**Product:** a compact folding six-axis arm for pick and place, shelf loading and kitting

**Who needs it, and why**
- Integrators with narrow cells. Their present arms must turn the base to bring a part to the other side, and sweep the aisle.

**Goals**
- With the base axis still, carry a part level, straight over the base to the other side, with the wrist centre 650 mm above the bench. It must get at least 600 mm past the base axis there.
- Tool and part hang up to 200 mm below the tool flange.
- Arm stays within a 500 mm wide aisle while doing so.
- Parked: at most 800 mm long and 1,100 mm high.

**Performance**
- Reach 1,000 mm, base axis to wrist centre.
- Payload 6 kg. Load moments on the last three axes: 15.2, 15.2 and 9.4 N m.
- Base and shoulder at least 280°/s, the other axes 400°/s.
- Repeatability ±0.05 mm.
- Mass at most 80 kg.
- Nothing drops when power fails.

**Must fit**
- Level bench with four M12 threads: front pair 160 mm apart, rear pair 174 mm, 154 mm behind. Base axis central, 80 mm behind the front pair.
- Two 8 mm bench pins, 176 mm apart, 40 mm behind the front pair.
- Tools with six M5 screws on a 40 mm circle, on a 45° pitch with two opposite places left out.
- Separate controller with six 200 V servo channels.

**Services for the tool**
- At the forearm: one 15-pin D-sub, two RJ45, two 6 mm air lines. No cable outside the arm up to there.
- A 16 mm tool cable passes through the wrist.

**Environment and business**
- Indoors, dry, IP20.
- 200 a year.
- Upper middle of the market: cost matters, but after reach and speed.

# The design

**Crossing over its own base**

The level path decides the layout. If column, upper arm and forearm share one plane, the column stands in the way below the shoulder. Moving only the column aside isn't enough. Take the shoulder at 865 mm, an upper arm of 350 and a forearm of 510. At 650 mm the wrist passes 215 mm under the shoulder, and the forearm's axis then runs 350 × sin 19.6° = 117 mm from the shoulder's. Their half heights there, 93 and 53, need 146. They collide.

So I put the three in layers. The forearm runs over the base and reaches 80 mm from its own axis, over the heads of a seam plate's screws. The upper arm lies from 90 to 208 mm, the column from 215 to 324. That leaves about 10 mm and 7 mm between layers. A fork round the upper arm would be stiffer than a column on one side, but its second leg would close the gap that the forearm needs.

The shoulder sits 150 mm to one side of the base axis, so reach is 150 + 350 + 510 = 1,010 mm. The price is the other side: 860 − 150 = 710 mm at shoulder height, and 683 mm at the 650 mm level. The links also differ by 160 mm, so the wrist can't come closer than that to the shoulder axis. Straight crossings between about 705 and 1,025 mm are therefore impossible.

The elbow swings 440 mm about the shoulder. It comes down to 425 mm, and the cap over the base joint ends at 297, so the upper arm turns freely.

**Torque, speed and a hole through the middle**

All lines run inside, so the first four joints need hollow shafts. A motor in line with each joint would block the hole or need a hollow motor, and would thicken the layers. I set each motor beside its joint, with a toothed belt to a hollow strain wave reducer. These reducers have almost no backlash, which repeatability needs, and their crossed roller bearings carry the links.

The shoulder is hardest. At 15.2 N m, 60 N may act 0.253 m beyond the wrist centre, so the payload alone makes 60 × (0.86 + 0.253) = 67 N m. With the links I estimate 175 N m. A 600 W motor gives 1.91 N m at 3,000/min; through 44:30 teeth, a real reduction of 81 and 78 % efficiency that is 177 N m. At about 6,450/min it turns the joint at 326°/s. The base has the same reducer size and 160 N m, with gravity off its axis.

The elbow has 400 W and a faster reducer: 84 N m against an estimated 81. J4, J5 and J6 have 100 W each and give 20, 20 and 14 N m against 15.2, 15.2 and 9.4. J4 drops to about 17 N m when running, by estimate. Its reducer is larger than torque asks, because its cable sleeve must pass seven lines through a 23 mm bore. J1 to J3 have 30 mm. J4 and J6 take non-contact input seals, since a lip seal's drag would cost a 100 W motor too much.

J2 to J6 have spring-applied brakes. J1 is vertical on a level bench, so gravity can't turn it; the controller brakes it by shorting the motor's phases.

**The wrist**

A J6 motor in the hand would be 86 mm long and close the tool cable's way. I put both wrist motors across the fork instead. One belt in each cheek leads forward: one to a flat reducer for J5, the other to mitre gears that turn J6's hollow shaft. The sleeve through it has an 18 mm bore. The gears run in a sealed grease room, and a shim sets their backlash. Turning J5 also turns J6 a little, which the controller corrects.

**Seven castings under covers**

Base, link 1, upper arm, elbow, forearm sleeve, fork and wrist body are sand cast in A356, then milled at seats and seams. Link 1 from solid would start as a block of 338 × 419 × 797 mm, about 305 kg. Die casting tools for such sizes don't suit 200 a year. Iron would weigh 2.7 times as much. Link 1 has 14 mm walls, and inner walls close its column into a box, because the base joint's 395 N m peak twists it.

Sixteen M5 screws on a 100 mm circle join link 1 to the base reducer: 395 / 0.05 / 16 = 494 N each. Link 1, upper arm, elbow and forearm sleeve each centre on a pilot, and a diamond pin sets only the angle.

Eleven ABS covers from ten moulds close the openings, 2.5 mm thick with drafted walls. The same screw pockets and rims come on every set, and the moulds serve for years. Their screw holes are 5.2 mm for M4, because a long moulding's shrinkage scatters. The reducers' pulleys, the wrist's shafts and the J5 carrier are turned; motor plates and clamps are laser cut. Motors, reducers, belts, bearings, mitre gears and sockets are bought. The three large motors are flat ones made to order, since the links hold none longer; that costs money and lead time.

**Cables that twist**

A clamp or bracket stands on each side of J1 to J4, so no span takes two joints' twist and none ends in a plug. Across these joints the electric leads have no jacket: fine cores lie loose and greased in a braid, with 6 mm of slack per span. Acetal sleeves keep them off the fast shafts. The harness is one piece, threaded before its contacts are clipped into their housings. Replacing a belt of J1 to J4 means drawing it back through that joint.

**Building and servicing**

The base gets its reducer, motor and belt, then its plates, and is bolted down. Link 1 follows with the shoulder drive already in it, screwed down through the cap's opening. Upper arm, elbow, forearm sleeve and the finished fork follow in turn. Each belt goes in with its motor; a spring scale draws the motor out along slots before its plate is tightened. The base's rear window is 144 mm wide, so the J1 motor passes on its 142 mm plate.

**Against the brief**

- Level crossing: met, with 683 mm on the far side. With the hand down, 550 − 297 = 253 mm remain for tool and part.
- Aisle: met, 432 mm from the base's front pad to the column's rear bosses.
- Parked: met, 700 mm long and 964 mm high, lamp included.
- Reach: met, 1,010 mm.
- Payload and load moments: to be tested. Rated torque covers them by estimate only, and thinly: the shoulder has 2 N m in hand and the elbow 3, both on estimated link masses, and J4 has under 2, from which the hand's own weight still goes. The links must be weighed and these sums redone; where they fall short, a smaller motor pulley has to trade speed for torque. Hard moves at full reach would pass the base bearing's catalogue moment of about 580 N m, by estimate, and the barrel holds no larger unit. So the controller reckons this moment from pose, speed and load, and caps speed and acceleration to keep it below 580. With full load at full reach the weights alone make about 255 N m. At 280°/s the arm's outward pull, 693 mm above the bearing, adds about 405, which is 660 in all; at 240°/s it adds about 300, which is 555. The torques and the bearing both need a load test.
- Speed: motor speed and gearing allow 326°/s for base and shoulder, at least 444°/s for the rest, but 280°/s is missed by the base with full load at full reach, where the cap on its bearing's moment leaves about 240°/s. That stays open: it takes a larger bearing in a wider barrel, or the buyer must be asked whether 240°/s will do. With an empty hand 280°/s makes about 470 N m and is allowed. The shoulder's 280°/s makes about 545 with full load, so it is allowed while the base stands still. These are estimates, and speed at full reach is to be tested. Torque at speed isn't shown either: lifting 175 N m at 280°/s takes 175 × 4.89 / 0.78 = 1,100 W from the 600 W shoulder motor. The motors' torque curves must cover such bursts on every axis, or stronger motors are needed.
- Repeatability: to be tested. Gyro boards in link 1 and elbow help the controller damp vibration.
- Mass: 69 kg without cables, met on the design figure; to be weighed.
- Power failure: every axis that gravity can move has a brake; holding at full load is to be tested. The brakes act through the belts, so a torn belt isn't covered. The arm could then fall on someone, so the manual has the belts of J2 to J6 changed after 10,000 running hours or three years, whichever comes first, and lets nobody work under the arm unless it is propped. A test must still show the belts' strength margin, and that it lasts to that age.
- Bench, pins and tool pattern: met as given, with foot holes 160 and 174 mm apart in rows 154 mm apart, pin holes 176 mm apart and six M5 threads on 40 mm.
- Controller: met, six 200 V motors, each with its own channel.
- Services: met. Sockets and air fittings sit on the fork, and the wrist passes 18 mm.
- IP20: joint gaps are about 1 mm and cover seams 0.5 mm; the finger probe is still to be tried.
- Volume: the processes suit 200 a year. Cost: not costed; castings, moulds and bought drives have to be priced before release.

One duty stays with the controller: within its joint ranges the forearm or hand can strike the base, link 1 or the upper arm, so software must keep them apart. It also keeps each axis within its range, as there are no hard stops. A software fault could so swing the arm out of its cell. J2 and J3 therefore have safety-rated encoders, and a safety module in the controller, apart from the motion software, has to trip the stop circuit when either axis leaves its set range. That module isn't in the model yet and must be specified with the controller. Both axes run on after the trip, so each range must end short of the cell's edge by the axis's stopping angle, which has to be measured at full load and speed.

J1 has no brake, only its shorted phases, and would run far past such a limit, so it needs adjustable hard stops. That need is missed. With full load at full reach and 326°/s the arm carries about 350 J, by estimate; a stop 100 mm from the base axis that gives way by 10 mm would take 35 kN. A stop with more give, its fastening and the part of J1's turn that it costs have to be worked out.

J1's stops, the safety module, the test of the belts and the stopping angles of J2 and J3 are still to be done, and each holds up the release.

design.py (build123d, millimetres) builds the pieces and their assembly, and ends with product, the parts list, where each made piece names the folder of its shop programs. Its other words: bodies: what moves as one, the first standing still; joins: how the copies of a body hold; joints: a tree, each at 0 in the pose drawn; couples: gears, screws, belts and cables; cables: drawn only; order: each copy with the way it comes from, and how far; show: about six seconds of the product at work; stands: false if it is held, hung or bolted down; mounted: what a wall, door or bench holds; yearly: how many are made in a year; spec: the ratings, loads, sizes and flows of such a product; drives: what moves each axis; tools: tool points with their payload. Part 1 of 4:

FILE: design.py
"""Seven castings under ABS covers, six belt-driven strain wave joints, a hollow wrist."""
import math
from collections import defaultdict, namedtuple
from functools import cache

from build123d import *


# ---------------------------------------------------------------- axes
SHOULDER_X, SHOULDER_Z, UPPER_ARM, FOREARM, HAND = -150, 865, 350, 510, 100
POSE_J1, POSE_J2, POSE_J3 = 45, 30, -50

# ---------------------------------------------------------------- walls, gaps and fits
WALL, ARM_WALL, BASE_WALL, LINK_WALL, SHELL = 7, 9, 12, 14, 2.5  # castings and covers
CORE_ROUND = 4  # inside corners of castings
SEAM, JOINT_GAP, CAST_GAP, DRAFT = 0.5, 1, 1.5, 1  # between a cover and its casting, two milled links, a raw cast face and what passes it; degrees on covers
SCALLOP, SCALLOP_FLOOR, LUG, LUG_DEPTH = 6, 3, 14, 14  # radius round a cover screw; its lug
COVER_HOLE = 5.2  # for M4, with room for a long moulding's shrinkage
SLIP, PILOT, LEAD_IN = 0.04, 3, 0.5  # play and depth of a pilot
DEEP_PILOT, SEAT_LEAD, SPOT_FACE = 6, 1, 2  # a pilot that guides before its pin enters; lead-in of a milled pilot; depth under a screw's head
PITCH = {2.5: 0.45, 3: 0.5, 4: 0.7, 5: 0.8, 6: 1, 8: 1.25, 12: 1.75}
CLEAR = {2.5: 2.9, 3: 3.4, 4: 4.5, 5: 5.5, 6: 6.6, 12: 13.5}
CAP_HEAD = {2.5: 4.5, 3: 5.5, 4: 7, 5: 8.5, 6: 10, 12: 18}
PAN_HEAD = {3: (5.6, 2.4), 4: (8, 3.1)}
CAPTIVE_WASHER = {4: (9, 0.8), 5: (10, 1)}  # ISO 10644, on the screws that bear on a motor plate's slots
TICK, MARK = (10, 1, 0.4), (4.5, 1.5)  # length, width and depth of an engraved zero mark; length and depth of one in the edge of a milled face
GROOVE = 1.5, 1
SUNK_HEAD = 2.24  # ISO 10642, in diameters

# ---------------------------------------------------------------- reducers, motors and belts
# Hat-type units with the catalogue's bolt circles; size 17 has an input shaft made to order, and the flat one a keyed hub made to order in place of a shaft.
# Highest mean and repeated peak torque, N m: 32 at 80:1, 217 and 395; 32 at 50:1, 140 and 281; 25, 72 and 127; flat 20, 33 and 51; 17, 34 and 44.
Reducer = namedtuple("Reducer", "name size ratio od case height pilot case_pcd out out_pcd screw case_screw out_screw shaft bore stub floor grams")
SIZE_32 = Reducer("Reducer 32", 32, 80, 142, 30, 46, 110, 132, 115, 100, 5, 40, 20, 45, 36, 18, 12, 4500)
FAST_32 = SIZE_32._replace(name="Reducer J3", ratio=50)
SIZE_25 = Reducer("Reducer 25", 25, 50, 110, 22, 38, 84, 102, 90, 77, 4, 30, 16, 38, 29, 16, 10, 2100)  # for J4 it is chosen by its bore
SIZE_17 = Reducer("Reducer 17", 17, 50, 80, 15, 28, 46, 74, 64, 54, 3, 20, 8, 27, 21, 41, 3.5, 850)
FLAT_20 = Reducer("Flat reducer", 20, 80, 90, 10, 19, 0, 84, 75, 62, 3, 16, 12, 16, 8, 0, 6, 520)
LOW_DRAG = SIZE_25, SIZE_17  # the 100 W motors drive these, so their input shafts run in non-contact seals
CASE_ANGLES, FLAT_ANGLES = [15 + 30 * k for k in range(12)], [30 * k for k in range(12) if k % 6]  # the flat one has no screw over the J6 axis
OUTPUT_ANGLES, DOWEL_ANGLE = [18 * k for k in range(20) if k % 5 != 1], 18  # sixteen screws in a pattern of twenty
COLLAR, COLLAR_RIM, DOWEL, DOWEL_HOLE, DOWEL_PROUD = 2, 4, 10, 6.5, 3.5  # a cable sleeve's collar; length of a dowel, depth of the pin hole in an output, and how far a diamond pin stands out
PIN_SHANK, PIN_TIGHT, PIN_PLAY, PIN_LAND = 1.5, 0.02, 0.03, 1  # the diamond pin that clocks a piece on its pilot: its shank's length in diameters and interference; its head's play and lands
SLEEVE_GAP = 0.5  # between a cable sleeve and the pulley that turns round it

Key = namedtuple("Key", "width length shaft hub")  # DIN 6885 A, with the depth of its way in shaft and hub
SMALL_KEY, LARGE_KEY = Key(3, 8, 1.8, 1.4), Key(5, 12, 3, 2.3)

# Standard flanges (FF100, 80 and 40 square) and keyed shafts. The three large motors are flat ones made to order, for the links hold none longer; all run to 6500 /min.
Motor = namedtuple("Motor", "name watts frame flange pilot pcd screw corners shaft key stack brake encoder reach plate ears plug grams")
J1_MOTOR = Motor("J1 motor", 600, 100, 10, 80, 100, 6, (45, 135, 225, 315), 14, LARGE_KEY, 35, 0, 12, 15, 6, (28, 64, 5), 180, 1700)
J2_MOTOR = J1_MOTOR._replace(name="J2 motor", brake=14, plug=0, grams=2200)
J3_MOTOR = Motor("J3 motor", 400, 80, 6.5, 70, 90, 5, (45, 135, 225, 315), 14, LARGE_KEY, 37, 16, 12, 18, 6, (22, 52, 5), 330, 1450)
WRIST_MOTOR = Motor("Wrist motor", 100, 40, 6, 30, 46, 4, (45, 225), 8, SMALL_KEY, 46, 24, 16, 11, 4, (0, 28, 4), 45, 650)
TENSION = 2  # travel each way in the plate's slots
EAR_ROUND = {100: 3, 80: 6, 40: 3}  # corners of a plate's ears, by frame; those of J3 slide in a round pocket

Belt = namedtuple("Belt", "pitch big small width centres plane")  # teeth of both pulleys; plane: along the reducer's axis, or from the wrist centre
J1_BELT, J2_BELT, J3_BELT = Belt(5, 44, 32, 15, 154.7, -42), Belt(5, 44, 30, 15, 182.2, -42), Belt(5, 40, 24, 9, 209.6, -23)
J4_BELT, J5_BELT, J6_BELT = Belt(3, 50, 30, 9, 42.4, -33), Belt(3, 42, 40, 9, 148.5, 54), Belt(3, 42, 35, 9, 198.7, 54)
J1_SEAT, J2_SEAT, J3_SEAT, J4_SEAT, J5_SEAT, J6_SEAT, SEAT_WALL = 154, 254, 156, -112, 23, 65, 12
HTD, HTD_FLANK = {5: (0.57, 1.6, 2.16, 0.48), 3: (0.38, 0.9, 1.2, 0.28)}, 10  # ISO 13050 H, by pitch: from the tips to the pitch line, a groove's radius and depth, tip radius; its flare
J2_MOTOR_ANGLE, PULLEY_WEB = 15, 4
MITRE_MODULE, MITRE_TEETH, MITRE_FACE, MITRE_BACKLASH = 1.25, 26, 5, 0.08  # cut, case-hardened and lapped as a pair by a gear maker, to this drawing; listed as bought

# ---------------------------------------------------------------- base
BARREL, J1_SEAM, FOOT, FOOT_BLEND = 90, 166, 15, 5
FOOT_PLAN = [(-98, -100, 16), (98, -100, 16), (102, 88, 14), (-102, 88, 14)]
FOOT_BOLTS = [(-80, -80), (80, -80), (-87, 74), (87, 74)]
WASHER, FOOT_BOLT = (13, 24, 2.5), 30  # ISO 7089 M12
BASE_COLLAR, BASE_BAR, BASE_PAD = (93.5, 133, 146), (95.5, -58, 100, 112, 131), (93.5, 15, 140, 157)
BAR_HOLES, BOX_HOLES = [(-44, 8), (-22, 5), (48, 5), (74, 8)], [(175, 11), (198, 11)]  # those in the box are left bare for the installer's earth strap
DATUM_PAD, DATUM_HOLES, SIDE_PAD = (33, -102.5, 16), 25, (20, -104, 45)  # half width, face, height; half width, face, middle
FOOT_PINS, FOOT_PIN, J1_MARK = [(-88, -40), (88, -40)], (8, 10), 45  # two 8 H7 holes under the foot for the bench's pins; the angle of the zero marks
NECK, BOX_X, BOX_FRONT, BOX_BACK, BOX_TOP, BOX_WALL = 66, 88, 100, 215, 131, 6
BOTTOM_Z, BOTTOM_PLATE = 7, 3
BOTTOM_SCREWS = [(s * x, y) for x, y in ((51, -50), (76, 112), (66, 203)) for s in (-1, 1)]
PANEL, PANEL_Z, PANEL_SCREW = (166, 114, 2), 64, (76, 51)
PANEL_WINDOW = 144, 92  # it passes the J1 motor on its plate
POWER_AT, SIGNAL_AT, DSUB_AT, JACK_AT, PANEL_AIR_AT = (-25, -25), (50, -30), (47, -4), (42, 14), (62, 24)  # on the plate; the last two are pairs

# ---------------------------------------------------------------- link 1
SHOULDER, LEAN, LINK_FACE, LINK_BACK, LINK_REAR, BACK_ROUND = 93, 10, 215, 324, 50, 12
LINK_TOP, KNEE_BOTTOM, KNEE_TOP, KNEE_HALF, J2_SEAM = SHOULDER_Z + SHOULDER, 195, 295, 89.8, 210
BEVEL_WIDTH, BEVEL_Y = 22, 236
CAP_SEAM, CAP_TOP, CAP_END, CAP_BEVEL = 277, 297, 66, (14, 8)
INNER_LOW, INNER_HIGH, HUMP_X, BACK_SEAM, BACK_LOW, HEEL_HIGH = 346, 768, -95, 265, 744, 308


def front_edge(z):
    """The leaning front of link 1, tangent to the shoulder."""
    return SHOULDER_X - SHOULDER / math.cos(math.radians(LEAN)) + (SHOULDER_Z - z) * math.tan(math.radians(LEAN))


HUMP = [(5, 925, 45), (-55, LINK_TOP, 40)]
LINK_SIDE = [(front_edge(150), 150, 0), (KNEE_HALF, 150, 0), (KNEE_HALF, 296, 30), (LINK_REAR, 385, 120), (LINK_REAR, 715, 200), *HUMP, (front_edge(LINK_TOP), LINK_TOP, SHOULDER)]
LINK_HEEL = [(3, KNEE_BOTTOM, 0), (216, KNEE_BOTTOM, 40), (LINK_BACK, 249, 50), (LINK_BACK, 1000, 0), (3, 1000, 0)]
FACE_LINE = [(-150, KNEE_TOP, 0), (86, KNEE_TOP, 20), (LINK_FACE, 375, 90), (LINK_FACE, 1020, 0), (-150, 1020, 0)]
BEVEL_LINE = [(-150, 291, 0), (96, 291, 20), (BEVEL_Y, 378, 85), (BEVEL_Y, 1020, 0), (-150, 1020, 0)]
KNEE_NOTCH = [(-300, -50, 0), (-KNEE_HALF, -50, 0), (-KNEE_HALF, 98, 12), (-300, 178, 0)]
HEEL_SEAM = [(CAP_END, 180, 0), (340, 180, 0), (340, HEEL_HIGH, 0), (300, HEEL_HIGH, 0), (298, 259, 30), (200, 208, 40), (CAP_END + 1, 208, 0)]
HEEL_FRONT = CAP_END + 0.6  # the heel cover's front edge is square, as a land for its gate
USER_BOSSES, BOSS_D, BOSS_OUT = [(272, 721), (272, 580), (272, 400), (196, 290)], 12, 5
DRUM_BOSS, DRUM_PAD, KNEE_PAD = (43, 240), (95, -2, 20, 169, 181, 15), (60, 86, 68, 86, 296.5)
LAMP_AT, TOP_BOSS = (-75, 247), (-112, 252)
FIXTURE_PADS, FIXTURE_WAY = [(-142, 440), (22, 500), (-140, 720)], 16  # the three on the back by which it is screwed down for machining, and the key's way to each
FIXTURE_JACK = -30, 905  # a fourth thread, by which a jack holds the shoulder under the cut
# The walls that close link 1 into a box under its covers, with their windows
HARNESS_X, UNDER_COVER, SHELF = -75, 6, (760, 774)
COLUMN_WALL = [(205, 335, 0), (218, 335, 0), (257, 392, 31), (257, SHELF[1], 0), (244, SHELF[1], 0), (244, 396, 18), (205, 352, 0)]
GUSSET = [(250, 720, 0), (330, 720, 0), (330, 772, 0), (BACK_SEAM, 870, 0), (250, 870, 0)]
CLAMP_WINDOWS, WINDOW_HALF, HEEL_WINDOW = [(430, 22), (560, 30)], 50, (-105, -15, 215, 280, 20)
BELT_WAY, HARNESS_WAY = (-168, -80, 283, 310, 6), (-24, 18, 274, 310, 8)

# ---------------------------------------------------------------- upper arm
ELBOW, WAIST, WAIST_X, WAIST_CURVE = 90, 81.5, 185, 1200
ARM_FACE, ARM_SEAM, ARM_WEB, ARM_BACK, ARM_STEP, ARM_ROUND, J3_SEAM = 90, 117, 164, 208, 96, 24, 88
ARM_COVER_END, ARM_DISH, ARM_BOSS, ARM_CABLE_HOLE = 286, (172, 111), (166, 146), (243, -52, 66, 32)

# ---------------------------------------------------------------- elbow and forearm
DOME, DOME_ROUND, ELBOW_NECK, NECK_BLEND, DOME_END, J4_SEAM, RING_WALL = 80, 46, 67, 13, -87, -152, 4
SIDE_OVAL, TOP_OVAL, OVAL = (-103, -70, 0), (-84, 14.5, 68.5), (27, 10, 8)  # the user's two pads; their length and width, and half the pitch of their threads
BARREL_SEAM, SHELL_SEAM = (143, 58), 12  # angle and end of the seam on the elbow's barrel; how far the seam along the forearm lies beside the top
FORE_COLLAR, SLEEVE_WAIST, SLEEVE_BORE, SLEEVE_WALL, FORK_ROOT, ROOT_FLANGE = 75, 64, 56, 5, -259, 8
COLLAR_RAMP, BULGE = (215, 228), (160, 230, 33, 70)  # the bulge on the sleeve's far side: from, to, half height, top
ROOT_PILOT, ROOT_PLAY, ROOT_BORE, ROOT_BOLT, SLEEVE_FLANGE = 118, 0.14, 92, (58, 27), 16
CHEEK, CHEEK_IN, CHEEK_OUT, CHEEK_HUB, CHEEK_FACE, CHEEK_ROUND = 53, 43.5, 48, 38, 64, 74
SCOOP_X, DECK, SADDLE_X, SADDLE_NOTCH, MOTOR_WINDOW = -345, 45, -424, (-394, 17), (-386, -289, 22)
SADDLE_RIB, SADDLE_GUSSET, SADDLE_SCREW = (4, 3), (29, -372), (-418, 24, 34)  # width and height round the notch; a gusset's inner face and end; a screw for the tool cable's clip
HOOD_END, USER_PLATE, BULKHEAD, AIR_AT = -320, 2, 10, [(-310, 6), (-292, -6)]
TAP_WAY = 16  # a notch in the root flange, through which the user plate's lowest thread is cut
AIR_WELL, AIR_WALL = (-320, -282, -17, 17), 5  # holds the air fittings' nuts
SEAM_PLATE, SEAM_SCREWS, NECK_PLATE, NECK_SCREWS = (30, 13, 2), 7, (46, 14, 2), 15
SEAM_PAD = 21, 12, 12  # half length, half width and depth of the pad that keeps the sleeve's wall behind a seam plate's flat

# ---------------------------------------------------------------- wrist
NOSE, NOSE_BACK, NOSE_END, NOSE_BORE, NOSE_PILOT, NOSE_PIN = 42, 54, 96, 80.6, 44, 31
NEAR_BARREL, FAR_DISC, WRIST_BACK, WRIST_PADS = (50, 12, 36.5), (42, 23, 32), 37, (-38, 17, 46, -48)  # radius, from, to; the pads' rear end, half width, top and bottom
WRIST_CORE = [(NOSE, NOSE_BACK), (NOSE, 46), (32, 24), (27, -WRIST_BACK - 2)]  # radius and place along J6
NEAR_BORE, FAR_BORE, GEAR_ROOM, GEAR_ROOM_END, PINION_ROOM_END, WRIST_SHIFT = 82, 58, 37, 10.5, -12, 5  # the wrist goes in between the cheeks shifted toward the far one
CARRIER, CARRIER_PCD, CAP_D, CAP_PCD, RIM = 98, 90, 76, 67, 4
CARTRIDGE, CARTRIDGE_FLANGE, CARTRIDGE_PCD, SHIM, PINION_SHAFT = (25.5, 47), (55, 29), 47, 0.5, (13, 59)  # the shim is chosen from 0.4 to 0.6 to set the backlash
CORD, CORD_ROOM, LIP_SEAL = 1.5, (2, 1.2), (20, 26, 4)  # O-rings of the gear room, and the width and depth that they lie in; the seal on the J6 sleeve
COLLAR_RING, COLLAR_ROOM = (32, 1), 0.8  # the O-ring under the J6 sleeve's collar, and the depth that it lies in
SLEEVE_WAY, JOURNAL, JOURNAL_PLAY, JOURNAL_RAMP = LIP_SEAL[0] + 1, (19, 31), 0.2, 1.5  # the hole before that seal, and the sleeve's journal in it, counted back from J5
SMALL_BEARING, LARGE_BEARING, LARGE_BEARING_Y = (8, 16, 5, 10.6), (25, 37, 7, 28.8), 39  # 688 and 6805, both sealed: bore, outside, width, inner ring
BEARING_RELIEF = 13.5  # a shoulder of this bore touches a 688's outer ring only
FLANGE_D, FLANGE_BORE, TOOL_PCD, RIM_PCD, PIN_PCD = 80, 22, 40, 70, 73

# ---------------------------------------------------------------- electrics
GYRO_BOARD, BATTERY_BOARD, BOARD, BOARD_EDGE = (40, 28), (68, 46), 1.6, 4
CELL_HOLDER, CELL_PEGS = (2.5, 52), (23.25, 6, 2.6)  # Keystone 2460 for one AA cell: its place across the board, its pins; its pegs
DSUB_SCREWS, DSUB_CUT, DSUB_FLANGE, DSUB_SHELL, DSUB_THREAD = 33.3, (28.8, 11.4), (39.2, 12.5), 6, (2.84, 0.635)  # D-sub shell size A, mounted from behind; 4-40 UNC
RJ45_CUT, RJ45_NOSE, SOCKET_CUT, SOCKET_SCREWS = (16.4, 14.8), (16, 14.5), 25.4, 12.3  # keystone window and nose; MIL-DTL-26482 shell 16
POWER_FLANGE, POWER_CUT, POWER_SCREWS, CLINCH = (93, 43, 4), (65, 35), (41.5, 16), (7.9, 2, 5.4, 0.9)  # bulkhead housing size 10B; body and shank of an M4 clinch nut
AIR_STEM, AIR_HOLE, AIR_HEX, AIR_INSIDE = (11, 0.75), 11.5, (14, 4), 13  # bulkhead union for 6 mm tube: thread, hole, hexagon, length behind the face
LOCK_WASHER, EARTH_LUG = (4.3, 8, 0.5), (0.8, 16)  # DIN 6797 M4; a ring lug's thickness and length
CLAMP, CLAMP_SCREWS, TIE, TIE_SLOTS = (90, 14, 2), 38, (2.5, 1), 28.5  # a strip on which a tie holds the harness flat
BRACKET, BRACKET_SCREWS = (96, 7, 14.5, 20), 43  # the bent one in the forearm: width, below and above its screws, length of its tongue
LEADS = {  # diameter, place in a bore, and place on a clamp, where the upper row wedges the lower one
    "J2": (8, (0, -10.5), (24, 4)), "J3": (7, (10.5, -3), (16.5, 3.5)), "J4": (7, (-10.5, -3), (-16.5, 3.5)), "J5": (7, (3.6, -4), (3.5, 3.5)), "J6": (7, (-3.6, -4), (-3.5, 3.5)),
    "user": (5, (0, 1), (0, 8.4)), "network 1": (5, (-2.6, 6.6), (-7, 8.2)), "network 2": (5, (2.6, 6.6), (7, 8.2)), "air 1": (6, (-6, 2.2), (-10, 3)), "air 2": (6, (6, 2.2), (10, 3)),
    "elbow gyro": (3, (10.5, 3), (13, 7)), "lamp": (3, (-7, 7), (-13, 7)), "link gyro": (3, (-7.5, -9), (-21.5, 1.5)), "battery": (3, (-10.5, 3), (-24.5, 1.5)),
}


# ================================================================ drawing helpers
def frame(at, z, x):
    return Plane(at, x_dir=x, z_dir=z).location


def polar(radius, angle):
    return Vector(radius * math.cos(math.radians(angle)), radius * math.sin(math.radians(angle)))


def ring(pcd, angles, z=0, down=False):
    """Places on a bolt circle; their z points up, or down."""
    return [Pos(polar(pcd / 2, a) + Vector(0, 0, z)) * Rot(180 * down, 0, 0) for a in angles]


def shifted(corners, inward):
    """Corners (u, v, radius), listed anticlockwise, with every side moved inward."""
    out = []
    for before, (u, v, r), after in zip(corners[-1:] + corners, corners, corners[1:] + corners):
        a, b = (Vector(u, v) - Vector(before[:2])).normalized(), (Vector(after[:2]) - Vector(u, v)).normalized()
        at = Vector(u, v) + Vector(-a.Y - b.Y, a.X + b.X) * (inward / (1 + a.dot(b)))
        out.append((at.X, at.Y, r and max(r - inward * math.copysign(1, a.cross(b).Z), 1.5)))
    return out


def joined(bends):
    """A face from arcs (start, middle, end) and the straight lines between them."""
    edges = []
    for (start, middle, end), following in zip(bends, bends[1:] + bends):
        if (end - start).length > 1e-6:
            edges.append(Edge.make_three_point_arc(start, middle, end))
        if (following[0] - end).length > 1e-6:
            edges.append(Edge.make_line(end, following[0]))
    return Face(Wire(edges))


def outline(corners, inward=0):
    """A polygon with rounded corners (u, v, radius)."""
    corners, bends = shifted(corners, inward), []
    for before, (u, v, r), after in zip(corners[-1:] + corners, corners, corners[1:] + corners):
        at = Vector(u, v)
        a, b = (Vector(before[:2]) - at).normalized(), (Vector(after[:2]) - at).normalized()
        half = math.acos(a.dot(b)) / 2
        bends.append((at + a * (r / math.tan(half)), at + (a + b).normalized() * (r / math.sin(half) - r), at + b * (r / math.tan(half))))
    return joined(bends)


def wrapped(circles, inward=0):
    """What a band encloses that runs anticlockwise round circles (u, v, radius); a negative radius is a hollow."""
    circles, normals, bends = [(Vector(u, v), r - inward) for u, v, r in circles], [], []
    for (p, r), (q, s) in zip(circles, circles[1:] + circles):
        normals.append(math.degrees(math.atan2((q - p).Y, (q - p).X) - math.acos((r - s) / (q - p).length)))
    for (p, r), a, b in zip(circles, normals[-1:] + normals, normals):
        sweep = (b - a) % 360 - (360 if r < 0 else 0)
        bends.append(tuple(p + polar(r, a + sweep * k / 2) for k in range(3)))
    return joined(bends)


def oblong(u0, u1, v0, v1, r=0):
    return outline([(u0, v0, r), (u1, v0, r), (u1, v1, r), (u0, v1, r)])


def slot(u, v, length, width):
    return wrapped([(u - length / 2, v, width / 2), (u + length / 2, v, width / 2)])


def disc(d, u=0, v=0):
    return Face(Wire.make_circle(d / 2)).moved(Pos(u, v))


def slab(face, axis, start, end, draft=0):
    """A face run along an axis; u and v are the other two axes in alphabetical order. It narrows toward the end by the draft."""
    plane, way = {"x": (Plane.YZ, 1), "y": (Plane.XZ, -1), "z": (Plane.XY, 1)}[axis]
    face, run = (face if face.normal_at().Z > 0 else -face), Vector(0, 0, abs(end - start))
    solid = Solid.extrude_taper(face, run, draft) if draft else Solid.extrude(face, run)
    return (solid if (end - start) * way > 0 else solid.mirror(Plane.XY)).moved(plane.offset(start * way).location)


def block(x0, x1, y0, y1, z0, z1):
    return Solid.make_box(x1 - x0, y1 - y0, z1 - z0, Plane((x0, y0, z0)))


def post(at, d, start, end):
    """A cylinder along the z of a place."""
    return slab(disc(d), "z", start, end).moved(at)


def tick(at, length=TICK[0]):
    """An engraved line, along the x of its place."""
    return slab(slot(0, 0, length, TICK[1]), "z", -TICK[2], 1).moved(at)


def notch(at):
    """A zero mark in the edge of a milled face; the x of its place points outward."""
    return slab(wrapped([(TICK[1] / 2 - MARK[1], 0, TICK[1] / 2), (3, 0, TICK[1] / 2)]), "z", -MARK[0], 3).moved(at)


def boss(at):
    """A boss for the user's equipment, blended into the wall below it."""
    r, blend = BOSS_D / 2, 3
    side = outline([(0, -BOSS_OUT - 4, 0), (r + blend + 1, -BOSS_OUT - 4, 0), (r + blend + 1, -BOSS_OUT - 0.3, 0), (r, -BOSS_OUT - 0.3, blend), (r, 0, 0), (0, 0, 0)])
    return Solid.revolve(side.moved(Plane.XZ.location), 360, Axis.Z).moved(at)


def rounded(solid, axis, side, radius):
    """With the edges of its first or last face along an axis rounded."""
    return solid.fillet(radius, solid.faces().filter_by(axis).sort_by(axis)[side].edges())


def half_section(points):
    """A profile (radius, z), ready to be revolved about Z."""
    return Face(Wire.make_polygon([(r, 0, z) for r, z in points]))


def stepped(outside, inside=(), edge=LEAD_IN):
    """The profile of a turned piece from rows (diameter, from z, to z), or (diameter, from z, to z, end diameter). Square outer corners get a lead-in."""
    run = lambda rows: [p for d, a, b, *cone in rows for p in ((d / 2, a), ((cone or [d])[0] / 2, b))]
    points = run(outside) + run(inside or [(0, outside[0][1], outside[-1][2])])[::-1]
    points, out = [Vector(p) for p, q in zip(points, points[1:] + points) if p != q], []
    for before, at, after in zip(points[-1:] + points, points, points[1:] + points):
        a, b = at - before, after - at
        cut = at.X > 0 and a.normalized().cross(b.normalized()).Z > 0.99 and min(a.length, b.length) > 2.4 * edge
        out += [at - a.normalized() * edge, at + b.normalized() * edge] if cut else [at]
    return [(p.X, p.Y) for p in out]


# ================================================================ screws, holes and seats
Screws = namedtuple("Screws", "kind size length grip spots")  # spots: under each head, z toward the driver; grip: down to the thread
Bore = namedtuple("Bore", "at d depth tap sink ream", defaults=(0, 0, False))  # at: the mouth, z out of the work; tap: depth of thread
Seat = namedtuple("Seat", "at d height inner through lead", defaults=(0, False, 0))  # a milled recess; at: the middle of its floor; lead: the chamfer at its mouth
Rim = namedtuple("Rim", "at outside inside")  # a milled ring at a joint's seam


def carried(screws, place):
    return screws._replace(spots=[place * s for s in screws.spots])


def threaded(spots, size, depth):
    return [Bore(s, size, depth + 2.5 * PITCH[size], depth) for s in spots]


def tapped(screws, through=0):
    """The threads that a set of screws goes into: blind, or through a wall of that thickness."""
    depth = (through or screws.length - screws.grip) + 2 * PITCH[screws.size]
    return threaded([s * Pos(0, 0, -screws.grip) for s in screws.spots], screws.size, depth)


def cleared(screws):
    sink = SUNK_HEAD * screws.size * (screws.kind == "ISO10642")
    return [Bore(s, CLEAR[screws.size], screws.grip + 0.5, sink=sink) for s in screws.spots]


def drillings(bores):
    """The room that holes take, with thread, countersink and drill point."""
    solids = []
    for b in bores:
        r, core = b.d / 2, (b.d - PITCH[b.d]) / 2 if b.tap else b.d / 2
        mouth = [(b.sink / 2, 0), (r, r - b.sink / 2)] if b.sink else [(r, 0)]
        thread = [(r, -b.tap), (core, -b.tap)] if b.tap else []
        points = [(0, 0), *mouth, *thread, (core, -b.depth), (0, -b.depth - 0.6 * core)]
        solids.append(Solid.revolve(half_section(points), 360, Axis.Z).moved(b.at))
    return solids


def pin_hole(at, d, depth):
    return Bore(at, d, depth, sink=d + 0.8, ream=True)


def shank_hole(at, size):
    """Blind, so that the diamond pin can't walk out."""
    return pin_hole(at, size, PIN_SHANK * size + 0.5)


def recesses(seats, stock=0):
    """The room that seats take; with stock, what the casting leaves of it."""
    leads = [Solid.make_cone(s.d / 2 - 0.2, s.d / 2 + s.lead, s.lead + 0.2).moved(s.at * Pos(0, 0, s.height - s.lead - 0.2)) for s in seats if s.lead and not stock]
    return [post(s.at, s.d - 2 * stock, 0 if s.through else stock, s.height + stock) for s in seats if s.inner or s.through or not stock] + leads


def rim_mark(rim, outward):
    """The place of a zero mark on a seam."""
    return frame(rim.at.position + Vector(outward) * (rim.outside / 2), Plane(rim.at).z_dir, outward)


def rim_stock(stock, *rims):
    return [slab(disc(r.outside) - disc(r.inside), "z", -1, stock).moved(r.at) for r in rims if stock]


def threads(bores):
    return [{"male": False, "d": b.d, "pitch": PITCH[b.d], "from": list(b.at.position), "to": list((b.at * Pos(0, 0, -b.tap)).position)} for b in bores]


def cover_screws(z, rows, length=10):
    """Pan heads in scallops, from rows (x, y, z of the seat, the way that the scallop opens)."""
    return Screws("ISO7045", 4, length, SCALLOP_FLOOR, [frame(row[:3], z, row[3]) for row in rows])


def toward(angle):
    """A direction in the XZ plane."""
    return polar(1, angle).X, 0, polar(1, angle).Y


def lugs(screws, axis, seam):
    """Posts under a cover's screws: slim inside the cover, full below the seam."""
    solids = []
    for spot in screws.spots:
        rise = max(abs(getattr(spot.position, axis) - seam), screws.grip)
        solids += [post(spot, LUG - 4.4, -rise - 1, -screws.grip), post(spot, LUG, -rise - LUG_DEPTH, -rise)]
    return solids


# ================================================================ where the drives sit
def case_screws(g):
    return Screws("ISO4762", g.screw, g.case_screw, g.case, ring(g.case_pcd, FLAT_ANGLES if g is FLAT_20 else CASE_ANGLES, g.case))


def output_screws(g):
    return Screws("ISO10642" if g is FLAT_20 else "ISO4762", g.screw, g.out_screw, g.floor, ring(g.out_pcd, OUTPUT_ANGLES, g.height + g.floor))


def pulley_screws(g):
    return Screws("ISO4762", 3, 8, PULLEY_WEB, ring((g.shaft + g.bore) / 2, range(0, 360, 60), -g.stub - PULLEY_WEB, down=True))


def motor_screws(m):
    return Screws("ISO4762", m.screw, {4: 10, 5: 12, 6: 16}[m.screw], m.flange, ring(m.pcd, m.corners, -m.flange, down=True))


def plate_screws(m, from_pulley_side=False):
    along, across, size = m.ears
    spots = [Pos(x, y, m.plate * from_pulley_side) * Rot(0 if from_pulley_side else 180, 0, 0) for x in sorted({-along, along}) for y in (-across, across)]
    return Screws("ISO10644", size, 16 if size == 5 else 12, m.plate, spots)


def case_seat(g, at, d, height):
    return [Seat(at, d, height, g.pilot), Seat(at * Pos(0, 0, -SEAT_WALL - 3), g.pilot + SLIP, SEAT_WALL + 3, through=True, lead=SEAT_LEAD)]


def sleeve_sizes(g):
    """Outside and bore of the acetal sleeve in a reducer's hollow shaft."""
    return (g.bore - 3, g.bore - 6) if g.size > 20 else (g.bore - 1, g.bore - 3)


def output_seat(g, at):
    return [Seat(at * Pos(0, 0, g.height) * Rot(180, 0, 0), g.out + SLIP, DEEP_PILOT, sleeve_sizes(g)[1] + 2, lead=SEAT_LEAD)]


def head_seats(g, at):
    """Spot faces under the heads of an output's screws."""
    return [Seat(s, 2 * g.screw, SPOT_FACE) for s in carried(output_screws(g), at).spots]


def pin_place(g):
    """The diamond pin in an output's face: z points into the reducer, x away from its axis."""
    return Rot(0, 0, DOWEL_ANGLE) * Pos(g.out_pcd / 2, 0, g.height) * Rot(180, 0, 0)


def output_holes(g, at):
    return [*cleared(carried(output_screws(g), at)), shank_hole(at * pin_place(g), g.screw)]


def spot_faces(screws):
    return [Seat(s * Pos(0, 0, -screws.grip), 20, 2) for s in screws.spots]


BENCH = Pos(0, 0, FOOT_BOLT - FOOT - WASHER[2])  # the foot stands on a bench, into which its bolts reach
LINK = BENCH * Rot(0, 0, POSE_J1)
ARM = LINK * Pos(SHOULDER_X, 0, SHOULDER_Z) * Rot(0, POSE_J2, 0)
FORE = ARM * Pos(UPPER_ARM, 0, 0) * Rot(0, POSE_J3, 0)
WRIST = FORE * Pos(-FOREARM, 0, 0)
X, Y, Z = Vector(1, 0, 0), Vector(0, 1, 0), Vector(0, 0, 1)
FLIP = Rot(180, 0, 0)

# A reducer's place in the link that carries its case (z toward the output, x toward the motor), and in the link that it turns.
J1_CASE, J1_OUT = frame((0, 0, J1_SEAT), Z, Y), Pos(0, 0, J1_SEAT)
J2_CASE, J2_OUT = frame((SHOULDER_X, J2_SEAT, SHOULDER_Z), -Y, toward(J2_MOTOR_ANGLE - 90)), frame((0, J2_SEAT, 0), -Y, X)
J3_CASE, J3_OUT = frame((UPPER_ARM, J3_SEAT, 0), -Y, -X), frame((0, J3_SEAT, 0), -Y, X) * Rot(0, 0, -DOWEL_ANGLE)
J4_CASE = frame((J4_SEAT, 0, 0), -X, -Y)
NOSE_AXIS, NEAR_AXIS, PINION_AXIS = frame((0, 0, 0), -X, Z), frame((0, 0, 0), -Y, X), frame((0, 0, 0), Y, X)
J5_CASE, J6_CASE = Pos(0, 0, J5_SEAT), Pos(0, 0, J6_SEAT)  # along the near axis and the nose's
CENTRE = Pos(-FOREARM, 0, 0)


def motor_place(at, belt, motor, way):
    return at * Pos(belt.centres, 0, belt.plane - way * motor.reach) * (FLIP if way < 0 else Location())


J1_DRIVE, J2_DRIVE = motor_place(J1_CASE, J1_BELT, J1_MOTOR, 1), motor_place(J2_CASE, J2_BELT, J2_MOTOR, -1)
J3_DRIVE, J4_DRIVE = motor_place(J3_CASE, J3_BELT, J3_MOTOR, -1), motor_place(J4_CASE, J4_BELT, WRIST_MOTOR, 1) * Rot(0, 0, 180)
J5_DRIVE, J6_DRIVE = motor_place(CENTRE * NEAR_AXIS, J5_BELT, WRIST_MOTOR, 1), motor_place(CENTRE * PINION_AXIS, J6_BELT, WRIST_MOTOR, 1)
J1_PLATE, J2_PLATE = carried(plate_screws(J1_MOTOR), J1_DRIVE), carried(plate_screws(J2_MOTOR), J2_DRIVE)
J3_PLATE, J4_PLATE = carried(plate_screws(J3_MOTOR), J3_DRIVE), carried(plate_screws(WRIST_MOTOR), J4_DRIVE)
J5_PLATE, J6_PLATE = (carried(plate_screws(WRIST_MOTOR, True), at) for at in (J5_DRIVE, J6_DRIVE))


def board_screws(size, at):
    return Screws("ISO7045", 3, 8, BOARD, [at * Pos(s * (size[0] / 2 - BOARD_EDGE), BOARD_EDGE - size[1] / 2, BOARD) for s in (-1, 1)])


def clamp_screws(at):
    return strip_screws(at, CLAMP_SCREWS, CLAMP[2])


def clamp_posts(at, height):
    return [post(s, LUG - 2, -CLAMP[2] - height, -CLAMP[2]) for s in clamp_screws(at).spots]


def clamp_ribs(at, wall, depth):
    """Two ribs that reach in from the walls to carry a clamp."""
    return [slab(slot(s * (CLAMP_SCREWS + wall) / 2, 0, wall - CLAMP_SCREWS, LUG - 2), "z", -depth, 0).moved(at) for s in (-1, 1)]


def strip_screws(at, half, thickness, places=(-1, 1)):
    return Screws("ISO7045", 4, 8, thickness, [at * Pos(s * half, 0, thickness) for s in places])


def seam_screws(at):
    return strip_screws(at, SEAM_SCREWS, SEAM_PLATE[2])


def neck_screws(at):
    return strip_screws(at, NECK_SCREWS, NECK_PLATE[2], (-1, 0, 1))


# ================================================================ moulded covers
Cover = namedtuple("Cover", "skin room screws parting pull")  # parting: all that lies on the core's side of the rim


def scallops(screws, wall=0):
    """The drafted pockets round a cover's screws; with a wall, what stands round them on the inside."""
    depth, lean = 70, 1.5
    r = SCALLOP + wall + depth * math.tan(math.radians(lean))
    pocket = slab(wrapped([(0, 0, r), (24, 0, r)]), "z", depth, -screws.grip if wall else 0, lean)
    return [pocket.moved(spot) for spot in screws.spots]


def cover_room(cover):
    return cover.room.cut(*scallops(cover.screws, SHELL - 0.3))


def moulded(cover):
    with BuildPart() as shell:
        add(cover.skin)
        add(cover_room(cover), mode=Mode.SUBTRACT)
        add(scallops(cover.screws), mode=Mode.SUBTRACT)
        add([post(s, COVER_HOLE, -cover.screws.grip, 0) for s in cover.screws.spots], mode=Mode.SUBTRACT)
    return shell.part


def lid(plan, axis, rim, top, radius, inset):
    """A drafted lid with a rounded edge. With an inset it is the room inside, and runs past the rim."""
    way = math.copysign(1, top - rim)
    solid = slab(plan, axis, rim - way * bool(inset), top - way * inset, DRAFT)
    return rounded(solid, {"y": Axis.Y, "z": Axis.Z}[axis], -1 if way > 0 else 0, radius - inset)


# ================================================================ base
PANEL_AT = frame((0, BOX_BACK, PANEL_Z), Y, -X)
BOTTOM_AT = frame((0, 0, BOTTOM_Z), -Z, -X)
BASE_CLAMP = frame((0, 80, 38), -Z, X)
BASE_RIM = Rim(Pos(0, 0, J1_SEAM - JOINT_GAP / 2), 2 * BARREL, 2 * BARREL - 20)
BASE_MARK = rim_mark(BASE_RIM, polar(1, J1_MARK))
DATUM_FACES = [(frame((0, DATUM_PAD[1], 0), -Y, X), DATUM_PAD[0]), (frame((SIDE_PAD[1], SIDE_PAD[2], 0), -X, -Y), SIDE_PAD[0])]  # the middle of the lower edge, and half the width
EARTH_OFF = 10  # from the wall, so that a tap's chuck passes
EARTH_AT = frame((BARREL - BASE_WALL - EARTH_OFF, 0, 45), -Z, Y)  # the earth wire's own screw
EARTH_SET = Screws("ISO7045", 4, 10, LOCK_WASHER[2] + EARTH_LUG[0], [EARTH_AT * Pos(0, 0, LOCK_WASHER[2] + EARTH_LUG[0])])
FOOT_SET = Screws("ISO4762", 12, FOOT_BOLT, FOOT, [Pos(x, y, FOOT) for x, y in FOOT_BOLTS])
BOTTOM_SET = Screws("ISO7045", 4, 10, BOTTOM_PLATE, [Pos(x, y, BOTTOM_PLATE) for x, y in BOTTOM_SCREWS])
PANEL_SET = Screws("ISO7045", 4, 10, PANEL[2], [Pos(s * PANEL_SCREW[0], t * PANEL_SCREW[1], PANEL[2]) for s in (-1, 1) for t in (-1, 1)])
BASE_SEATS = case_seat(SIZE_32, J1_CASE, 2 * BARREL - 20, J1_SEAM - J1_SEAT) + spot_faces(J1_PLATE)
BASE_HOLES = [
    *tapped(carried(case_screws(SIZE_32), J1_CASE), SEAT_WALL), *tapped(J1_PLATE), *tapped(EARTH_SET), *tapped(clamp_screws(BASE_CLAMP), 11),
    *tapped(carried(BOTTOM_SET, BOTTOM_AT), 9), *tapped(carried(PANEL_SET, PANEL_AT)),
    *threaded([frame((s * DATUM_HOLES, DATUM_PAD[1], FOOT / 2), -Y, X) for s in (-1, 1)], 5, 8),
    *(b for y, size in BAR_HOLES for b in threaded([frame((s * BASE_BAR[0], y, sum(BASE_BAR[3:]) / 2), X * s, Y) for s in (-1, 1)], size, size + 1)),
    *(pin_hole(Pos(x, y, 0) * FLIP, *FOOT_PIN) for x, y in FOOT_PINS),
    *threaded([frame((s * BOX_X, y, z), X * s, Y) for s in (-1, 1) for y, z in BOX_HOLES], 4, BOX_WALL + 1.5),
]


def base_plan(inset=0):
    """Neck and rear box, seen from above."""
    half = [(NECK, 0, 0), (NECK, BOX_FRONT, 4), (BOX_X, BOX_FRONT, 9), (BOX_X, BOX_BACK, 9)]
    return outline(half + [(-x, y, r) for x, y, r in half[::-1]], inset)

@cache
def base_casting(stock=0):
    bar_x, bar_front, bar_back, bar_low, bar_high = BASE_BAR
    bar = outline([(bar_front, bar_low, 9), (bar_back + 1, bar_low, 0), (bar_back + 1, bar_high - 0.5, 0), (bar_front, bar_high - 0.5, 9)])
    with BuildPart() as base:
        # Foot, barrel and rear box
        add(slab(outline(FOOT_PLAN), "z", -stock, FOOT))
        add(slab(disc(2 * BARREL), "z", 0, J1_SEAM - JOINT_GAP / 2 + stock))
        add(Solid.revolve(half_section([(BARREL - 1, FOOT - 1), (BARREL + FOOT_BLEND, FOOT - 1), (BARREL + FOOT_BLEND, FOOT + FOOT_BLEND), (BARREL - 1, FOOT + FOOT_BLEND)])
                          - disc(2 * FOOT_BLEND).moved(Plane.XZ.location * Pos(BARREL + FOOT_BLEND, FOOT + FOOT_BLEND)), 360, Axis.Z))
        add(rounded(slab(base_plan(), "z", -stock, BOX_TOP), Axis.Z, -1, 3))
        # Collar, mounting bars and datum pads
        add(slab(disc(2 * BASE_COLLAR[0]), "z", *BASE_COLLAR[1:]))
        add(slab(bar, "x", -bar_x, bar_x))
        add(block(-BASE_PAD[0] - 0.5, BASE_PAD[0] + 0.5, -BASE_PAD[1], BASE_PAD[1], BASE_PAD[2], BASE_PAD[3] - 4))
        add([block(s * 88 - 6, s * 88 + 6, -BASE_PAD[1], BASE_PAD[1], BASE_PAD[2], BASE_PAD[3]) for s in (-1, 1)])
        add([block(-half, half, -stock, DATUM_PAD[2], -7, stock).moved(at) for at, half in DATUM_FACES])
        # The core, open below, and the window behind the connector plate
        add([rounded(slab(disc(2 * (BARREL - BASE_WALL)), "z", -5, J1_SEAT - SEAT_WALL), Axis.Z, -1, CORE_ROUND), slab(base_plan(BOX_WALL), "z", -5, BOX_TOP - BOX_WALL)], mode=Mode.SUBTRACT)
        add(slab(oblong(-PANEL_WINDOW[0] / 2, PANEL_WINDOW[0] / 2, -PANEL_WINDOW[1] / 2, PANEL_WINDOW[1] / 2, 6), "z", -BOX_WALL - 1, 1).moved(PANEL_AT), mode=Mode.SUBTRACT)
        # Bosses for the motor, the earth screw, both plates and the cable clamp
        add([post(s, LUG + 1, -(BOX_TOP - 1 - s.position.Z), stock - J1_PLATE.grip) for s in J1_PLATE.spots])
        add(slab(wrapped([(0, v, LUG / 2 - 1) for v in (0, EARTH_OFF)]), "z", -LUG_DEPTH - 2, 0).moved(EARTH_AT))
        add([post(BOTTOM_AT * s, LUG + 2, -BOTTOM_PLATE - 9, -BOTTOM_PLATE) for s in BOTTOM_SET.spots])
        add([post(PANEL_AT * s, LUG - 1, -PANEL[2] - LUG_DEPTH, -PANEL[2] - 1) - slab(base_plan(BOX_WALL), "z", -5, BOTTOM_Z) for s in PANEL_SET.spots])
        add(clamp_ribs(BASE_CLAMP, NECK - 7, 11))
        add(recesses(BASE_SEATS, stock), mode=Mode.SUBTRACT)
    return base.part


def make_base():
    with BuildPart() as base:
        add(base_casting())
        add([*drillings(BASE_HOLES + cleared(FOOT_SET)), notch(BASE_MARK)], mode=Mode.SUBTRACT)
    return base.part


# ================================================================ link 1
CAP_SET = cover_screws(Z, [(0, -82, 289, -Y), (-81.5, 45, 289, -X), (81.5, 45, 289, X)])
INNER_SET = cover_screws(-Y, [*((front_edge(z) + 14, 234, z, -X) for z in (747, 612, 464)), (29, 234, 747, X), (36, 234, 612, X), (36, 234, 464, X), *((x, 193, 357, -Z) for x in (-126, 33))])
HUMP_SET = cover_screws(-Y, [(-76, 234, 782, -Z), (21, 234, 788, X), (-42, 234, 935, toward(60))])
BACK_SET = cover_screws(Y, [(-212, 308, 757, -X), (30, 308, 757, X), (3, 272, 888, X), (-70, 272, 948.5, Z)])
HEEL_SET = cover_screws(-Z, [(-81, 86, 205, -X), (80, 86, 205, X), *((x, 308, 282, Y) for x in (-75, 35))])
LINK_GYRO_AT, BATTERY_AT = (frame((x, 240, 498), -Y, -X) for x in (-35, -112))  # behind the inner cover
LINK_BOARD_SETS = board_screws(GYRO_BOARD, LINK_GYRO_AT), board_screws(BATTERY_BOARD, BATTERY_AT)
LINK_CLAMPS = [*(frame((HARNESS_X, 305, z), -Y, X) for z, _ in CLAMP_WINDOWS), frame((-62, 305, SHOULDER_Z), Y, Z)]  # the last holds the harness off the J2 pulley
LINK_J1_RIM = Rim(frame((0, 0, J1_SEAM + JOINT_GAP / 2), -Z, X), 2 * BARREL, 2 * (BARREL - LINK_WALL) - 0.4)
LINK_J2_RIM = Rim(frame((SHOULDER_X, J2_SEAM + JOINT_GAP / 2, SHOULDER_Z), -Y, X), 2 * SHOULDER - 0.2, SIZE_32.od + 22)
LINK_PADS = [frame((front_edge(z), y, z), toward(180 + LEAN), Y) * Pos(0, 0, BOSS_OUT) for y, z in USER_BOSSES] + [frame((s * (BARREL + BOSS_OUT), *DRUM_BOSS), X * s, Y) for s in (-1, 1)]
LINK_PADS += [Pos(*TOP_BOSS, LINK_TOP + BOSS_OUT)]
LINK_FEET = [frame((x, LINK_BACK + BOSS_OUT, z), Y, X) for x, z in FIXTURE_PADS]
FIXTURE_HOLES = threaded(LINK_FEET, 6, BOSS_OUT + LINK_WALL + 2) + threaded([frame((FIXTURE_JACK[0], BACK_SEAM, FIXTURE_JACK[1]), Y, X)], 6, SEAT_WALL + 3)
LINK_MARKS = rim_mark(LINK_J1_RIM, polar(1, J1_MARK)), rim_mark(LINK_J2_RIM, -X)
LAMP_PLACE = Pos(*LAMP_AT, LINK_TOP)
J1_FLOOR = J1_SEAT + SIZE_32.height
LINK_J1_SEATS = output_seat(SIZE_32, J1_OUT) + head_seats(SIZE_32, J1_OUT)
LINK_J2_SEATS = case_seat(SIZE_32, J2_CASE, SIZE_32.od + 14, 5) + spot_faces(J2_PLATE)
LINK_HOLES = [
    *tapped(carried(case_screws(SIZE_32), J2_CASE), SEAT_WALL), *tapped(J2_PLATE), *output_holes(SIZE_32, J1_OUT),
    *(b for s in (CAP_SET, INNER_SET, HUMP_SET, BACK_SET, HEEL_SET) for b in tapped(s)),
    *(b for s in (*LINK_BOARD_SETS, *map(clamp_screws, LINK_CLAMPS)) for b in tapped(s)),
    *threaded(LINK_PADS, 5, 7), *threaded([LAMP_PLACE], 8, LINK_WALL + 2.5),
    *threaded([frame((side * DRUM_PAD[0], DRUM_PAD[1] + s * DRUM_PAD[5], sum(DRUM_PAD[3:5]) / 2), X * side, Y) for s in (-1, 1) for side in (-1, 1)], 4, 6),
    *FIXTURE_HOLES,
]


def link_block(side, heel, inset):
    """Column and knee as the two outlines give them, with the edges of the back rounded."""
    solid = (slab(outline(side, inset), "y", -10, LINK_BACK + 10) & slab(outline(heel, inset), "x", -300, 150)).solid()
    back = [f for f in solid.faces() if abs(f.normal_at().X) < 1e-6 and f.normal_at().Y - f.normal_at().Z > 0.5]
    rim = [e for f in back for e in f.edges() if abs((e % 0.5).X) < 0.999 or e.center().Z > SHOULDER_Z]
    return solid.fillet(max(BACK_ROUND - inset, 4), rim)


def rear_edge(z):
    """The rear of link 1, which flares toward the knee."""
    (wide, low, _), (narrow, high, _) = LINK_SIDE[2:4]
    return min(wide, max(narrow, narrow + (wide - narrow) * (high - z) / (high - low)))


def link_front(inset):
    """The air before link 1's inner face: flat in the middle, bevelled toward both sides."""
    cos, lean, move = math.cos(math.radians(LEAN)), Vector(toward(90 + LEAN)), 0.42 * inset
    leaning = lambda line, off: Plane((front_edge(0) + off, 0, 0), x_dir=Y, z_dir=Y.cross(lean)) * outline([(y, z / cos, r) for y, z, r in line], -inset).outer_wire()

    def flared(edge, off):
        start, middle, end = edge @ 0, edge @ 0.5, edge @ 1
        at = lambda p, x: Vector(x + off, p.X, p.Y)
        x0, x1 = rear_edge(start.Y), rear_edge(end.Y)
        if edge.geom_type == GeomType.LINE:
            return Edge.make_line(at(start, x0), at(end, x1))
        return Edge.make_three_point_arc(at(start, x0), at(middle, x0 + (x1 - x0) * (middle.Y - start.Y) / (end.Y - start.Y)), at(end, x1))

    flaring = lambda line, off: Wire([flared(edge, off) for edge in outline(line, -inset).edges()])
    return Solid.make_loft([leaning(BEVEL_LINE, -30), leaning(BEVEL_LINE, move - 1), leaning(FACE_LINE, BEVEL_WIDTH + move), flaring(FACE_LINE, -BEVEL_WIDTH - move),
                            flaring(BEVEL_LINE, 1 - move), Plane.YZ.offset(120) * outline(BEVEL_LINE, -inset).outer_wire()], ruled=True)


@cache
def link_skin(inset=0):
    """Link 1 with all its covers on; with an inset, the room inside."""
    hump = outline([(-400, 500, 0), (90, 500, 0), *HUMP, (-400, LINK_TOP, 0)], inset - 1.5)
    with BuildPart() as skin:
        add(link_block(LINK_SIDE, LINK_HEEL, inset))
        add(link_front(inset), mode=Mode.SUBTRACT)
        add(block(HUMP_X - 20, 60, 200, BEVEL_Y + 0.42 * inset, 660, 980) - slab(hump, "y", BEVEL_Y + 1 + 0.42 * inset, 205, 45), mode=Mode.SUBTRACT)
        add(slab(outline(KNEE_NOTCH, -inset), "z", 150, 420), mode=Mode.SUBTRACT)
        add(slab(disc(2 * (BARREL - inset)), "z", J1_SEAM + JOINT_GAP / 2 - inset, CAP_SEAM + 5))
    return skin.part.solid()


def behind_inner_rim(gap):
    return slab(outline(BEVEL_LINE, -2 - gap), "x", -300, 150)


def inner_region(gap):
    return behind_inner_rim(gap) & slab(outline([(100, INNER_LOW + 3, 0), (260, INNER_LOW, 0), (260, INNER_HIGH + 0.5, 0), (100, INNER_HIGH - 3, 0)], -gap), "x", -290, 140)


def hump_region(gap):
    plan = oblong(HUMP_X - gap, 100, INNER_HIGH + SEAM - 2 * gap, 1000)
    barrel = Solid.make_cone(SHOULDER + SEAM - 0.9 * gap, SHOULDER + SEAM + 1 - 2.6 * gap, 40, Plane((SHOULDER_X, BEVEL_Y + 4, SHOULDER_Z), z_dir=-Y))
    return slab(plan, "y", BEVEL_Y + 2 + gap, 205, DRAFT * (not gap)) - barrel


def heel_region(gap):
    return slab(outline(HEEL_SEAM, -gap), "x", -300, 150) - Solid.make_cone(BARREL + 1.5 - 2 * gap, BARREL + 0.6 - gap, 40, Plane((0, 0, 175)))


def link_box():
    """The column's inner wall, the frame that carries the shoulder, and the heel's floor."""
    body, floor = link_block(LINK_SIDE, LINK_HEEL, UNDER_COVER), 2 * UNDER_COVER + WALL
    windows = [slab(oblong(HARNESS_X - WINDOW_HALF, HARNESS_X + WINDOW_HALF, z - half, z + half, 14), "y", 230, 270) for z, half in CLAMP_WINDOWS]
    windows += [slab(disc(FIXTURE_WAY, *at), "y", 230, 270) for at in FIXTURE_PADS]
    motor_way = slab(oblong(-56, 56, -75, 75, 14), "z", -60, 0).moved(J2_DRIVE)
    column = (slab(outline(COLUMN_WALL), "x", -300, 100) & body).cut(inner_region(SEAM), motor_way, *windows)
    gussets = (slab(outline(GUSSET), "x", -300, 100) & body) - slab(outline(LINK_SIDE, UNDER_COVER + LINK_WALL), "y", 200, LINK_BACK - LINK_WALL)
    shelf = (block(-300, 100, 250, 330, *SHELF) & body).cut(*(slab(oblong(*way), "z", 750, 780) for way in (BELT_WAY, HARNESS_WAY)))
    heel = (block(-300, 100, CAP_END - 6, 330, 190, HEEL_HIGH) & body).cut(
        slab(outline(LINK_HEEL, floor), "x", -310, 110), slab(outline(KNEE_NOTCH, -UNDER_COVER), "z", 150, 420), slab(oblong(*HEEL_WINDOW), "z", 190, 270))
    return [column, *(part.cut(*scallops(screws, SHELL + 1)) for part, screws in ((gussets, BACK_SET), (shelf, BACK_SET), (heel, HEEL_SET)))]


@cache
def link_casting(stock=0):
    shoulder, inside = frame((SHOULDER_X, 0, SHOULDER_Z), Y, X), link_skin(SHELL + 1)
    sill = block(-250, 100, 172, 213, INNER_LOW - 12, INNER_LOW + 7) - (inner_region(SEAM) & block(-260, 110, 170, 196, 320, 370))
    feet = [block(x - LUG / 2, x + LUG / 2, y + SCALLOP_FLOOR, y + SCALLOP_FLOOR + LUG_DEPTH, INNER_LOW, z) for x, y, z in (s.position for s in INNER_SET.spots[6:])]
    shoulder_wall = block(-250, 100, J2_SEAT - 2, BACK_SEAM, INNER_HIGH + 3, 980) - slab(oblong(-52, 8, 800, 880, 12), "y", 240, 280)
    with BuildPart() as link:
        # The skin, cored out and opened under its five covers
        add(link_skin())
        add(post(shoulder, 2 * SHOULDER - 0.2, J2_SEAM + JOINT_GAP / 2, BEVEL_Y + 6))
        add(link_skin(LINK_WALL), mode=Mode.SUBTRACT)
        add(link_skin(LINK_WALL).moved(Pos(0, 0, -6)) & block(-300, 100, CAP_END, 200, 200, KNEE_BOTTOM + LINK_WALL + 6), mode=Mode.SUBTRACT)
        add([inner_region(SEAM), hump_region(SEAM), heel_region(SEAM)], mode=Mode.SUBTRACT)
        add([block(-100, 100, -100, CAP_END + SEAM, CAP_SEAM, 320), block(-300, 100, BACK_SEAM, 340, BACK_LOW, 1000)], mode=Mode.SUBTRACT)
        # Inner walls and the seats of both reducers
        add([part & inside for part in (shoulder_wall, sill, *feet, block(-250, 100, 304, 322, 285, 312))])
        for part in link_box():
            add(part)
        add([post(shoulder, 2 * SHOULDER - 3, LINK_FACE + 2, J2_SEAT), post(shoulder, SIZE_32.od + 6, J2_SEAT, J2_SEAT + SEAT_WALL)])
        add(post(shoulder, SIZE_32.od + 22, 200, J2_SEAT - 2), mode=Mode.SUBTRACT)
        add(slab(disc(2 * BARREL - 1), "z", J1_FLOOR - DEEP_PILOT, J1_FLOOR + SIZE_32.floor + SPOT_FACE))
        add([slab(disc(2 * (BARREL - LINK_WALL) - 0.4), "z", 150, J1_FLOOR - DEEP_PILOT), slab(disc(sleeve_sizes(SIZE_32)[1] + 2), "z", 150, 250)], mode=Mode.SUBTRACT)
        # Lugs for the covers, and bosses for the motor, the boards and the cable clamps
        add(lugs(CAP_SET, "Z", CAP_SEAM) + lugs(BACK_SET._replace(spots=BACK_SET.spots[2:]), "Y", BACK_SEAM))
        add([post(s, LUG, -SCALLOP_FLOOR - LUG_DEPTH, -SCALLOP_FLOOR) & inside for s in INNER_SET.spots + HUMP_SET.spots + HEEL_SET.spots])
        add([post(s, LUG + 2, -32, -SCALLOP_FLOOR - 2) & link_skin(1) for s in INNER_SET.spots[:6] + HUMP_SET.spots])
        add([post(s, LUG - 2, -SCALLOP_FLOOR - 42, -SCALLOP_FLOOR) for s in BACK_SET.spots[:2]])
        add([post(s, LUG + 1, s.position.Y - LINK_BACK + 2, stock - J2_PLATE.grip) for s in J2_PLATE.spots])
        add([post(s, 9, -BOARD - 12, -BOARD) for screws in LINK_BOARD_SETS for s in screws.spots])
        add([p for at, height in zip(LINK_CLAMPS, (12, 12, 44)) for p in clamp_posts(at, height)])
        # Bosses and pads for the user's equipment and for the fixture, and stock on both seams
        add([boss(at) for at in LINK_PADS + LINK_FEET] + rim_stock(stock, LINK_J1_RIM, LINK_J2_RIM))
        for side in (-1, 1):
            add(slab(oblong(DRUM_PAD[1] - DRUM_PAD[2], DRUM_PAD[1] + DRUM_PAD[2], *DRUM_PAD[3:5], 2), "x", side * DRUM_PAD[0], side * (BARREL - 6)))
            add(slab(oblong(*sorted(side * x for x in KNEE_PAD[:2]), *KNEE_PAD[2:4], 4), "z", KNEE_TOP - 8, KNEE_PAD[4]))
        add(recesses(LINK_J1_SEATS + LINK_J2_SEATS, stock), mode=Mode.SUBTRACT)
    return link.part


def make_link():
    with BuildPart() as link:
        add(link_casting())
        add([*drillings(LINK_HOLES), *map(notch, LINK_MARKS)], mode=Mode.SUBTRACT)
    return link.part


@cache
def inner_cover():
    return Cover(link_skin() & inner_region(0), link_skin(SHELL) & block(-280, 130, 110, 250, INNER_LOW - 10, INNER_HIGH + 10), INNER_SET, block(-400, 200, 100, 400, INNER_LOW - 10, 900) - behind_inner_rim(0), "-Y")


@cache
def hump_cover():
    return Cover(link_skin() & hump_region(0), link_skin(SHELL) & block(HUMP_X - 10, 100, 200, 250, INNER_HIGH - 10, 1000), HUMP_SET, block(-400, 200, BEVEL_Y + 2, 400, 600, 1100), "-Y")


@cache
def back_cover():
    plan = [(front_edge(700), 700, 0), (LINK_REAR + 3, 700, 0), *LINK_SIDE[5:]]
    skin, room = (lid(outline(plan, i), "y", BACK_SEAM + SEAM, LINK_BACK, BACK_ROUND, i) for i in (0, SHELL))
    end = slab(outline([(250, 600, 0), (340, 600, 0), (340, BACK_LOW + SEAM + 1.4, 0), (250, BACK_LOW + SEAM, 0)]), "x", -300, 100)
    return Cover(skin - end, room, BACK_SET, block(-400, 200, 100, BACK_SEAM + SEAM, 600, 1100), "+Y")


@cache
def heel_cover():
    side = [LINK_SIDE[0], (KNEE_HALF - 3, 150, 0), (KNEE_HALF, 330, 0), (front_edge(330), 330, 0)]  # leans in for draft
    heel = [*LINK_HEEL[:2], (LINK_BACK - 1, 249, 50), (LINK_BACK + 0.2, 340, 0), (3, 340, 0)]
    notch = lambda i: slab(outline(KNEE_NOTCH, -i - 0.8), "z", 185, 225, DRAFT)
    skin, room = (link_block(side, heel, i) - notch(i) for i in (0, SHELL))
    gate_land = block(-400, 200, 0, HEEL_FRONT, 100, 300)
    return Cover((skin & heel_region(0)) - gate_land, room, HEEL_SET, block(-400, 200, CAP_END - 40, 400, 208, 500) - slab(outline([(0, 180, 0), (420, 180, 0), (420, HEEL_HIGH, 0), *HEEL_SEAM[3:6], (0, 208, 0)]), "x", -410, 210), "-Z")
